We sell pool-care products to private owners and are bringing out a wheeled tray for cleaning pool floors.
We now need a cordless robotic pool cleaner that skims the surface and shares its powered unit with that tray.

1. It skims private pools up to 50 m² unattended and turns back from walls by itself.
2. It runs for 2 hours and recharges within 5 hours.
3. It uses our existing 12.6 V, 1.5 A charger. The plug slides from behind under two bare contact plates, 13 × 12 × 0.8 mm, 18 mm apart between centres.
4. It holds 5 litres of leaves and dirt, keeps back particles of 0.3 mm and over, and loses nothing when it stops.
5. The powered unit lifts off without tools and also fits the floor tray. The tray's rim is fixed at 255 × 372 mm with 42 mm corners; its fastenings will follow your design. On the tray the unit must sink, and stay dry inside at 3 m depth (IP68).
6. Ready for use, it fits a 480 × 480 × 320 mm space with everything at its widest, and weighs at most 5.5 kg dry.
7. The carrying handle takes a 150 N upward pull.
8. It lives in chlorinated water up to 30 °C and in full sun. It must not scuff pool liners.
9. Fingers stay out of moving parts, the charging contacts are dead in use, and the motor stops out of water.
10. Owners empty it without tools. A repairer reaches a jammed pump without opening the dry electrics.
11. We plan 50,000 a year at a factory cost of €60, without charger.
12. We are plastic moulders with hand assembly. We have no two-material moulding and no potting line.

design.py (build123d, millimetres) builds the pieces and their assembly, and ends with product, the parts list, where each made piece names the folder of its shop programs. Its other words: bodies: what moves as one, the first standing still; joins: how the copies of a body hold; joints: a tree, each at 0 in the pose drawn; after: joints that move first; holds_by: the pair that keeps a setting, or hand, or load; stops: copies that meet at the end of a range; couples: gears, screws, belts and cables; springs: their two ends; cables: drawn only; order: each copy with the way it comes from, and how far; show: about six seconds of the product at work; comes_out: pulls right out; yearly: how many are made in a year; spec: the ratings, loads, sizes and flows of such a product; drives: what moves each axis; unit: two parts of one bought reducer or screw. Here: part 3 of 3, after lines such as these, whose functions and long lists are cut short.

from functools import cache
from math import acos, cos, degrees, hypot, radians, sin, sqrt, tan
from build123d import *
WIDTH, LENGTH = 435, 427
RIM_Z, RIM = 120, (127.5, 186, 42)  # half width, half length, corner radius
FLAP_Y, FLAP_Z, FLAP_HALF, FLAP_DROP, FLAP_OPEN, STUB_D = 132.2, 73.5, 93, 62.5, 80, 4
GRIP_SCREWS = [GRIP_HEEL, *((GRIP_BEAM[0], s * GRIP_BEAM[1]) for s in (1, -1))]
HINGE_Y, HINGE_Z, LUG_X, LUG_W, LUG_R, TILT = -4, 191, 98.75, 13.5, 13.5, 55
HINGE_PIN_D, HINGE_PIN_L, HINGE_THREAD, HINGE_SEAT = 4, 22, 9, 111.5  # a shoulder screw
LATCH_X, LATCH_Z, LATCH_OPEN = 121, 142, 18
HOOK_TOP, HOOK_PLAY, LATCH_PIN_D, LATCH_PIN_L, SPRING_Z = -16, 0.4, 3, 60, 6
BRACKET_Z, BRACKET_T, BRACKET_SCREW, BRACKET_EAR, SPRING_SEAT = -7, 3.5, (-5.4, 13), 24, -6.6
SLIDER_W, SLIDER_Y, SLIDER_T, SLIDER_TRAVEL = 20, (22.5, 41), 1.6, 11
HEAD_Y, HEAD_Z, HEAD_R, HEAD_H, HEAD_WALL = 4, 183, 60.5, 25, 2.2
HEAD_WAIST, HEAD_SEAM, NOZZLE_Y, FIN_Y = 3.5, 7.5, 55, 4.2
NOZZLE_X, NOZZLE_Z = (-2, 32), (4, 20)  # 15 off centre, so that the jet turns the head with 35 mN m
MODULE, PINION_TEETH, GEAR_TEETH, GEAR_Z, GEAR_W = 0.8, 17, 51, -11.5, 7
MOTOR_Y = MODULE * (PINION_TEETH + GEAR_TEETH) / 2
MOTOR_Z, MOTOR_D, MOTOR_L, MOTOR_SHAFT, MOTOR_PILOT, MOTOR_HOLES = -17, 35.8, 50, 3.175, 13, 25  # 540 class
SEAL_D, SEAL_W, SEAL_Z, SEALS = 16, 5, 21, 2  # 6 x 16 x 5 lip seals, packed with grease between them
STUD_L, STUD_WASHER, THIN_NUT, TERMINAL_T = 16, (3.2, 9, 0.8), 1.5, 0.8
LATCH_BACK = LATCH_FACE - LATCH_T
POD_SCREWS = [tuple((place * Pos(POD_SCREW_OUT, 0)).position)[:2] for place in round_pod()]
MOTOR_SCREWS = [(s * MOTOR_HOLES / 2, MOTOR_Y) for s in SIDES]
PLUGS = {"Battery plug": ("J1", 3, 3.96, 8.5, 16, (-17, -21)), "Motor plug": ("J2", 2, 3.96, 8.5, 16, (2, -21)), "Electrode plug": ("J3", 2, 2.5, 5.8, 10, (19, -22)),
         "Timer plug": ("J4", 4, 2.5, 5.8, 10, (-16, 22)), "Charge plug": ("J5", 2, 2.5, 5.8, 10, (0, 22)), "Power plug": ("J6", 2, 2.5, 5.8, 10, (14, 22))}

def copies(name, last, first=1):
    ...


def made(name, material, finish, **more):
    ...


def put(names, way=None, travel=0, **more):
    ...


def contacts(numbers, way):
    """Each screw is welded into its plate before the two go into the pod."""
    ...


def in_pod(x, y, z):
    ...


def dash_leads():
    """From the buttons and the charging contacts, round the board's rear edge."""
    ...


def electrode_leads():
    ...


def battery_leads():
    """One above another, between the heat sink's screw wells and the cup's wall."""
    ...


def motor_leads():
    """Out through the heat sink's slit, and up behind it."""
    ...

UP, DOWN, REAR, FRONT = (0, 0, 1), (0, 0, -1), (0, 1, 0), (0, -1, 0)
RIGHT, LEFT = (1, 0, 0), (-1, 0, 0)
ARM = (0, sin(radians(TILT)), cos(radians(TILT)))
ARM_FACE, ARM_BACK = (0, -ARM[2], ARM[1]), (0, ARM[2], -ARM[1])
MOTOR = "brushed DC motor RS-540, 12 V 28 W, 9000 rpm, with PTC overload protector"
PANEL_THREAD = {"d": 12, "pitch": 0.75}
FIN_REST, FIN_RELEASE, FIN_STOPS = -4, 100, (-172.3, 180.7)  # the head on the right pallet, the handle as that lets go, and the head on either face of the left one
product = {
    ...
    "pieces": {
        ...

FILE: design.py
        **made("Contact plate", "stainless steel 316", "stainless steel"), **made("Battery pad", "foam", "black foam"), **made("Board", "FR4", "green"),

        **{name: {"bought": size, "material": "stainless steel 316", "finish": "stainless steel"} for name, size in {
            "Base screw": "TAPPING 3.5x16", "Duct screw": "TAPPING 3.5x16", "Mount screw": "TAPPING 3.5x16", "Grip screw": "TAPPING 2.9x13", "Panel screw": "TAPPING 2.9x9.5", "Board screw": "TAPPING 2.9x9.5",
            "Bracket screw": "TAPPING 2.9x13", "Cap screw": "TAPPING 2.9x13", "Retainer screw": "TAPPING 2.9x13", "Pod screw": "TAPPING 2.9x13", "Plate screw": "TAPPING 2.9x16",
            "Motor screw": "ISO7045 M3x6", "Contact screw": f"ISO7045 M3x{STUD_L}", "Stud nut": "ISO4035 M3", "Contact nut": "ISO10511 M3", "Impeller nut": "ISO10511 M4", "Impeller washer": "ISO7089 M4",
            "Shaft clip": "DIN6799 5"}.items()},
        "Stud washer": {"bought": "large washer ISO 7093 for M3, 3.2 x 9 x 0.8", "material": "stainless steel 316", "finish": "stainless steel", "grams": 0.35},
        "Hinge screw": {"bought": "thread-forming shoulder screw for plastics, shoulder 4 x 22, thread 2.9 x 9", "material": "stainless steel 316", "finish": "stainless steel", "grams": 3,
                        "threads": [{"male": True, "d": 2.9, "pitch": -1.1, "from": [0, 0, -HINGE_PIN_L], "to": [0, 0, -HINGE_PIN_L - HINGE_THREAD]}]},
        "Latch pin": {"bought": "knurled hinge pin 3 x 60, knurl 3.25 x 4 at one end", "material": "stainless steel 316", "finish": "stainless steel", "grams": 3.3},  # drawn without its knurl
        "Cross pin": {"bought": "slotted spring pin ISO 8752 2 x 12", "material": "stainless steel 301", "finish": "stainless steel", "grams": 0.2},  # drawn solid and as fitted
        "Bearing outer": {"bought": "BEARING 686"}, "Bearing inner": {"bought": "BEARING 686"},
        "Contact seal": {"bought": "ORING 3x1.5", "material": "rubber EPDM"},
        "Button seal": {"bought": "ORING 12x1", "material": "rubber EPDM"},
        "Pod seal": {"bought": "silicone O-ring 172 x 3, 50 Shore A", "material": "silicone", "finish": "red rubber", "grams": 4.5},
        "Lip seal": {"bought": "NBR radial shaft lip seal 6 x 16 x 5 with stainless spring", "material": "rubber NBR", "finish": "black rubber", "grams": 1.5},
        "Motor": {"bought": MOTOR, "material": "steel", "finish": "zinc steel", "grams": 105,
                  "threads": [{"male": False, "d": 3, "pitch": 0.5, "from": [x, 0, 0], "to": [x, 0, -5]} for x, _ in MOTOR_SCREWS]},
        "Motor rotor": {"bought": MOTOR, "material": "steel", "finish": "steel", "grams": 60},
        "Battery": {"bought": "lithium-ion battery pack 3S2P 11.1 V 5.2 Ah with protection board and thermistor", "material": "cells in shrink sleeve", "finish": "blue plastic", "grams": 300},
        "Power button": {"bought": "IP68 latching push switch 12 mm, 24 V 2 A", "material": "stainless steel 316", "finish": "stainless steel", "grams": 8, "threads": [{"male": True, **PANEL_THREAD, "from": [0, 0, 0], "to": [0, 0, -11]}]},
        "Timer button": {"bought": "IP68 push switch 12 mm with red and green lamp, 5 V", "material": "stainless steel 316", "finish": "stainless steel", "grams": 8, "threads": [{"male": True, **PANEL_THREAD, "from": [0, 0, 0], "to": [0, 0, -11]}]},
        "Button nut": {"bought": "panel nut M12x0.75, 14 across flats", "material": "brass", "finish": "nickel", "grams": 1, "threads": [{"male": False, **PANEL_THREAD, "from": [0, 0, 0], "to": [0, 0, 2.5]}]},
        "Ring terminal": {"bought": "right-angle crimp ring terminal for M3", "material": "brass", "finish": "tin", "grams": 0.5},
        **{name: {"bought": f"JST {'VH' if pitch > 3 else 'XH'} {poles}-way keyed connector, header and plug, {10 if pitch > 3 else 3} A", "material": "PA6", "finish": "white plastic", "grams": 1.5} for name, (_, poles, pitch, *_) in PLUGS.items()},
    },
    "bodies": {
        "base": ["Hull-1", "Bottom-1"],
        "rear flap": ["Flap-1", "Flap float-1"], "front flap": ["Flap-2", "Flap float-2"],
        "unit": ["Shell-1", "Glide ring-1", "Pod lid-1", "Pod cup-1", "Pod seal-1", "Gear plate-1", "Heat sink-1", "Gap pad-1", "Motor-1", "Battery-1", "Battery pad-1", "Board-1", "Power button-1", "Timer button-1",
                 *(f"{name}-1" for name in PLUGS), *copies("Pod screw", len(POD_SCREWS)),
                 *(c for name in ("Latch bracket", "Latch spring", "Bearing outer", "Lip seal", "Motor screw", "Button nut", "Button seal") for c in copies(name, 2)),
                 *(c for name in ("Bracket screw", "Mount screw", "Plate screw", "Board screw", "Contact plate", "Contact screw", "Contact seal", "Stud washer", "Stud nut", "Ring terminal", "Contact nut") for c in copies(name, 4))],
        "right latch": ["Latch-1", "Latch pin-1"], "left latch": ["Latch-2", "Latch pin-2"],
        "handle": ["Handle-1", *copies("Grip cover", 2), *copies("Hinge screw", 2)],
        "right slider": ["Slider-1"], "left slider": ["Slider-2"],
        "head": ["Head body-1", "Head cap-1", "Trim right-1", "Trim left-1", "Retainer-1", *copies("Cap screw", 4), *copies("Retainer screw", 3)],
        "impeller": ["Shaft-1", "Impeller-1", "Impeller washer-1", "Impeller nut-1", "Gear-1", "Cross pin-1", "Shaft clip-1", *copies("Bearing inner", 2)],
        "rotor": ["Motor rotor-1", "Pinion-1"],
    },
    "joins": [
        ["Vent panel-1", "Vent mesh-1", "overmould"], ["Filter frame-1", "Filter mesh-1", "overmould"], ["Filter frame-1", "Hull-1", "rests"], ["Filter seal-1", "Filter frame-1", "press"],
        ["Battery pad-1", "Battery-1", "glue"], ["Trim right-1", "Head cap-1", "snap"], ["Trim left-1", "Head cap-1", "snap"],
        ["Bearing outer-1", "Gear plate-1", "press"], ["Bearing outer-2", "Pod lid-1", "press"], ["Gap pad-1", "Heat sink-1", "glue"],
        ["Pinion-1", "Motor rotor-1", "press"], ["Cross pin-1", "Shaft-1", "press"],
        *([f"Contact screw-{k}", f"Contact plate-{k}", "weld"] for k in range(1, 5)),  # all round the head, so that no water passes along the thread
        *([f"Motor screw-{k}", "Motor-1", "glue"] for k in (1, 2)),  # thread locker
        *(join for k in (1, 2) for join in ([f"Grip cover-{k}", "Handle-1", "weld"], [f"Latch pin-{k}", f"Latch-{k}", "press"],
                                             [f"Lip seal-{k}", "Pod lid-1", "press"], [f"Flap float-{k}", f"Flap-{k}", "press"])),
        *([f"Bearing inner-{k}", "Shaft-1", "press"] for k in (1, 2)),  # a light push fit, js5 in the ring's own tolerance; clip, pin and gear locate the shaft
        *([f"{name}-1", "Board-1", "solder"] for name in PLUGS),  # only the header is soldered, and the plug drawn as one with it pulls out
    ],
    "joints": [
        # A hand lifts the unit off; in use the latches hold it on
        {"name": "lift off", "type": "slide", "on": "base", "moves": "unit", "at": [0, 0, RIM_Z], "axis": UP, "range": [0, 70], "comes_out": True, "holds_by": "hand", "after": {"right latch": LATCH_OPEN, "left latch": LATCH_OPEN}},
        {"name": "impeller", "type": "hinge", "on": "unit", "moves": "impeller", "at": in_pod(0, 0, 0), "axis": DOWN},
        {"name": "rotor", "type": "hinge", "on": "unit", "moves": "rotor", "at": in_pod(0, MOTOR_Y, MOTOR_Z), "axis": DOWN},
        # The head turns on without end, half a turn for each swing of the handle; the range is what it has while the handle stays forward
        {"name": "head", "type": "hinge", "on": "unit", "moves": "head", "at": [0, HEAD_Y, HEAD_Z], "axis": UP, "range": list(FIN_STOPS), "after": {"handle": 2 * TILT}, "holds_by": "load"},
        {"name": "handle", "type": "hinge", "on": "unit", "moves": "handle", "at": [0, HINGE_Y, HINGE_Z], "axis": RIGHT, "range": [0, 2 * TILT], "holds_by": "load"},
        *({"name": f"{side} slider", "type": "slide", "on": "handle", "moves": f"{side} slider", "at": [s * LUG_X, HINGE_Y + SLIDER_Y[0] * ARM[1], HINGE_Z + SLIDER_Y[0] * ARM[2]], "axis": [-v for v in ARM],
           "range": [0, SLIDER_TRAVEL], "holds_by": [f"Slider-{k}", "Handle-1"]} for k, side, s in ((1, "right", 1), (2, "left", -1))),
        *({"name": f"{side} latch", "type": "hinge", "on": "unit", "moves": f"{side} latch", "at": [s * LATCH_X, 0, LATCH_Z], "axis": [0, -s, 0], "range": [0, LATCH_OPEN]} for side, s in (("right", 1), ("left", -1))),
        *({"name": f"{end} flap", "type": "hinge", "on": "base", "moves": f"{end} flap", "at": [0, s * FLAP_Y, FLAP_Z], "axis": [-s, 0, 0], "range": [0, FLAP_OPEN], "holds_by": "load"} for end, s in (("rear", 1), ("front", -1))),
    ],
    "stops": [
        *({"joint": "handle", "at": at, "between": ["Handle-1", "Shell-1"]} for at in (0, 2 * TILT)),
        *({"joint": "head", "at": at, "between": ["Head cap-1", "Handle-1"]} for at in FIN_STOPS),
        *({"joint": f"{side} slider", "at": at, "between": [f"Slider-{k}", "Handle-1"]} for k, side in ((1, "right"), (2, "left")) for at in (0, SLIDER_TRAVEL)),
        *({"joint": f"{side} latch", "at": at, "between": [f"Latch-{k}", f"Latch bracket-{k}"]} for k, side in ((1, "right"), (2, "left")) for at in (0, LATCH_OPEN)),
        *({"joint": f"{end} flap", "at": at, "between": [f"Flap-{k}", piece]} for k, end in ((1, "rear"), (2, "front")) for at, piece in ((0, "Bottom-1"), (FLAP_OPEN, "Hull-1"))),
        {"joint": "lift off", "at": 0, "between": ["Shell-1", "Hull-1"]},
    ],
    "couples": [{"follows": "rotor", "drive": "impeller", "ratio": -GEAR_TEETH / PINION_TEETH, "between": ["Pinion-1", "Gear-1"]}],
    "drives": [{"joint": "impeller", "by": ["Motor-1", "Motor rotor-1"], "rated": 0.057, "peak": 0.2, "speed": 18000, "brake": False}],
    "springs": [{"copy": f"Latch spring-{k}", "from": ["unit", [s * (LATCH_X + SPRING_SEAT), 0, LATCH_Z + SPRING_Z]], "to": [f"{side} latch", [s * (LATCH_X + LATCH_BACK), 0, LATCH_Z + SPRING_Z]]} for k, side, s in ((1, "right", 1), (2, "left", -1))],
    # Rails: VBAT, 9 to 12.6 V from the pack through J1 and the 4 A time-lag fuse F1, which passes a start and opens on a lasting 8 A stall;
    # VSW, 2.3 A running, from VBAT through the master switch Q2; +5V, 30 mA from U2, fed from VSW or from the charger.
    # Power button: J6, 1 mA to the gate of Q2; switching off opens the motor's supply, whatever U1 and Q1 do.
    # Motor: on VSW, MOSFET Q1 with freewheel diode and shunt, two 0.75 mm2 leads from J2. Timer button and lamp: U1, four leads from J4. Pack thermistor: U1, third lead of J1.
    # Water electrodes: J3; water pulls U1's input down to ground, so the bare negative charging contact only helps.
    # Charging contacts: 12.6 V 1.5 A through J5, the fuse F2 and the switch Q3, Q4. It is open, and the contacts are dead, unless U1 finds the charger and a pack at 0 to 45 C;
    # U1 opens it once a second to see whether the charger is still there.
    "cables": [*battery_leads(), *motor_leads(), *dash_leads(), *electrode_leads()],
    "order": [
        {"group": "pod", "steps": [  # it is built on its lid, turned over, and wired and tested before the cup goes on
            put("Pod lid-1"), put(["Bearing outer-2", "Bearing inner-2"], DOWN, 55),
            put(copies("Button seal", 2), UP, 10), put(["Power button-1", "Timer button-1"], UP, 25), put(copies("Button nut", 2), DOWN, 55),
            put(copies("Contact seal", 4), UP, 10), *contacts(range(1, 5), UP), *(put(copies(name, 4), DOWN, 55) for name in ("Stud washer", "Stud nut", "Ring terminal", "Contact nut")),
            {"group": "spindle", "steps": [put("Shaft-1"), put("Cross pin-1", RIGHT, 15), put("Shaft clip-1", LEFT, 12), put("Gear-1", DOWN, 25)]},
            put("@spindle", DOWN, 90),  # a tube through the empty seal seat backs the bearing's inner ring
            {"group": "drive", "steps": [put("Gear plate-1"), put(["Bearing outer-1", "Bearing inner-1"], UP, 12), put(["Motor-1", "Motor rotor-1"], DOWN, 25), put(copies("Motor screw", 2), UP, 12), put("Pinion-1", UP, 15)]},
            put("@drive", DOWN, 35), put("Heat sink-1", DOWN, 60), put(copies("Plate screw", 4), DOWN, 70), put("Gap pad-1", DOWN, 10),
            *(put(seal, UP, 40) for seal in copies("Lip seal", SEALS)),  # over a fitting sleeve that covers thread and flat
            {"group": "board", "steps": [put("Board-1"), put([f"{name}-1" for name in PLUGS], DOWN, 20)]}, put("@board", DOWN, 65), put(copies("Board screw", 4), DOWN, 70),
            {"group": "pack", "steps": [put("Battery-1"), put("Battery pad-1", UP, 10)]}, put("@pack", DOWN, 65),
            {"group": "cup", "steps": [put("Pod cup-1"), put("Pod seal-1", UP, 10)]},
            put("@cup", DOWN, 80), put(copies("Pod screw", len(POD_SCREWS)), DOWN, 90)]},
        *({"group": f"latch {k}", "steps": [put(f"Latch bracket-{k}"), put(f"Latch spring-{k}", UP, 12), put(f"Latch-{k}", way, 15), put(f"Latch pin-{k}", REAR, 135)]} for k, way in ((1, RIGHT), (2, LEFT))),
        {"group": "handle", "steps": [put("Handle-1"), put("Grip cover-1", ARM_FACE, 12), put("Grip cover-2", ARM_BACK, 12), put(copies("Slider", 2), ARM_FACE, 15)]},
        {"group": "unit", "steps": [
            put("Shell-1"), put("@latch 1", DOWN, 40), put("@latch 2", DOWN, 40), put(copies("Bracket screw", 4), DOWN, 35),
            put("Glide ring-1", UP, 40), put("Head body-1", UP, 40), put("Retainer-1", DOWN, 55), put(copies("Retainer screw", 3), DOWN, 65),
            put("@pod", DOWN, 85), put(copies("Mount screw", 4), DOWN, 95),
            put("Impeller-1", UP, 30), put("Impeller washer-1", UP, 20), put("Impeller nut-1", UP, 20), put("Head cap-1", UP, 25), put(copies("Cap screw", 4), UP, 20), put(["Trim right-1", "Trim left-1"], UP, 15),
            put("@handle", path=[[0, -1, 4], [0, 0, 40]]), put("Hinge screw-1", RIGHT, 45), put("Hinge screw-2", LEFT, 45)]},
        {"group": "vent", "steps": [put("Vent mesh-1"), put("Vent panel-1", DOWN, 10)]},
        {"group": "filter", "steps": [put("Filter mesh-1"), put("Filter frame-1", DOWN, 10), put("Filter seal-1", DOWN, 15)]},
        {"group": "hull", "steps": [put("Hull-1"), put(copies("Duct", 2), path=[[0, 7, 0], [0, 0, -110]]), put(copies("Duct", 4, 3), path=[[0, -7, 0], [0, 0, -110]]), put(copies("Duct screw", 4), DOWN, 100)]},
        *({"group": f"flap {k}", "steps": [put(f"Flap-{k}"), put(f"Flap float-{k}", way, 15)]} for k, way in ((1, FRONT), (2, REAR))),
        {"group": "base", "steps": [
            put("Bottom-1"), put("@vent", DOWN, 15), put(copies("Panel screw", 4), DOWN, 20), put(copies("Base grip", 2), DOWN, 20), put(copies("Grip screw", 2 * len(GRIP_SCREWS)), UP, 85),
            put([*copies("Bumper right", 2), *copies("Bumper left", 2)], UP, 80), put("@flap 1", UP, 80), put("@flap 2", UP, 80), put(copies("Float", 2), UP, 85),
            put("@hull", UP, 110), put(copies("Base screw", 8), DOWN, 105), put("@filter", UP, 45)]},
        put("@base"), put("@unit", UP, 85),  # on the way the catches' ramps swing the latches open, and their springs shut them
    ],
    "show": [
        {"move": {"impeller": 1080, "head": FIN_REST, "front flap": FLAP_OPEN}, "seconds": 1.2, "steady": True},
        {"move": {"impeller": 2160, "handle": FIN_RELEASE, "front flap": 0}, "seconds": 1.2, "steady": True},
        {"move": {"impeller": 3600, "head": FIN_STOPS[0]}, "seconds": 1.6, "steady": True},
        {"move": {"impeller": 4680, "handle": 2 * TILT, "rear flap": FLAP_OPEN}, "seconds": 1.2, "steady": True},
        {"move": {"impeller": 5400}, "seconds": 0.8, "steady": True},
    ],
    "spec": {
        "size": [WIDTH, 435, None],
        "grams": 4500,
        "volts": 12.6, "watts": 28, "ip": 68, "run_hours": 2,
        "loads": [{"on": "Handle-1", "newtons": 150, "way": UP, "at": [0, HINGE_Y + 78 * ARM[1], HINGE_Z + 78 * ARM[2]]}],
        "flows": [{"of": "water", "bar": 0.1, "in": [80, 0, RIM_Z + 12], "out": [NOZZLE_X[0] + 4, HEAD_Y + NOZZLE_Y - 3, HEAD_Z + sum(NOZZLE_Z) / 2], "bore": 8}],
    },
}
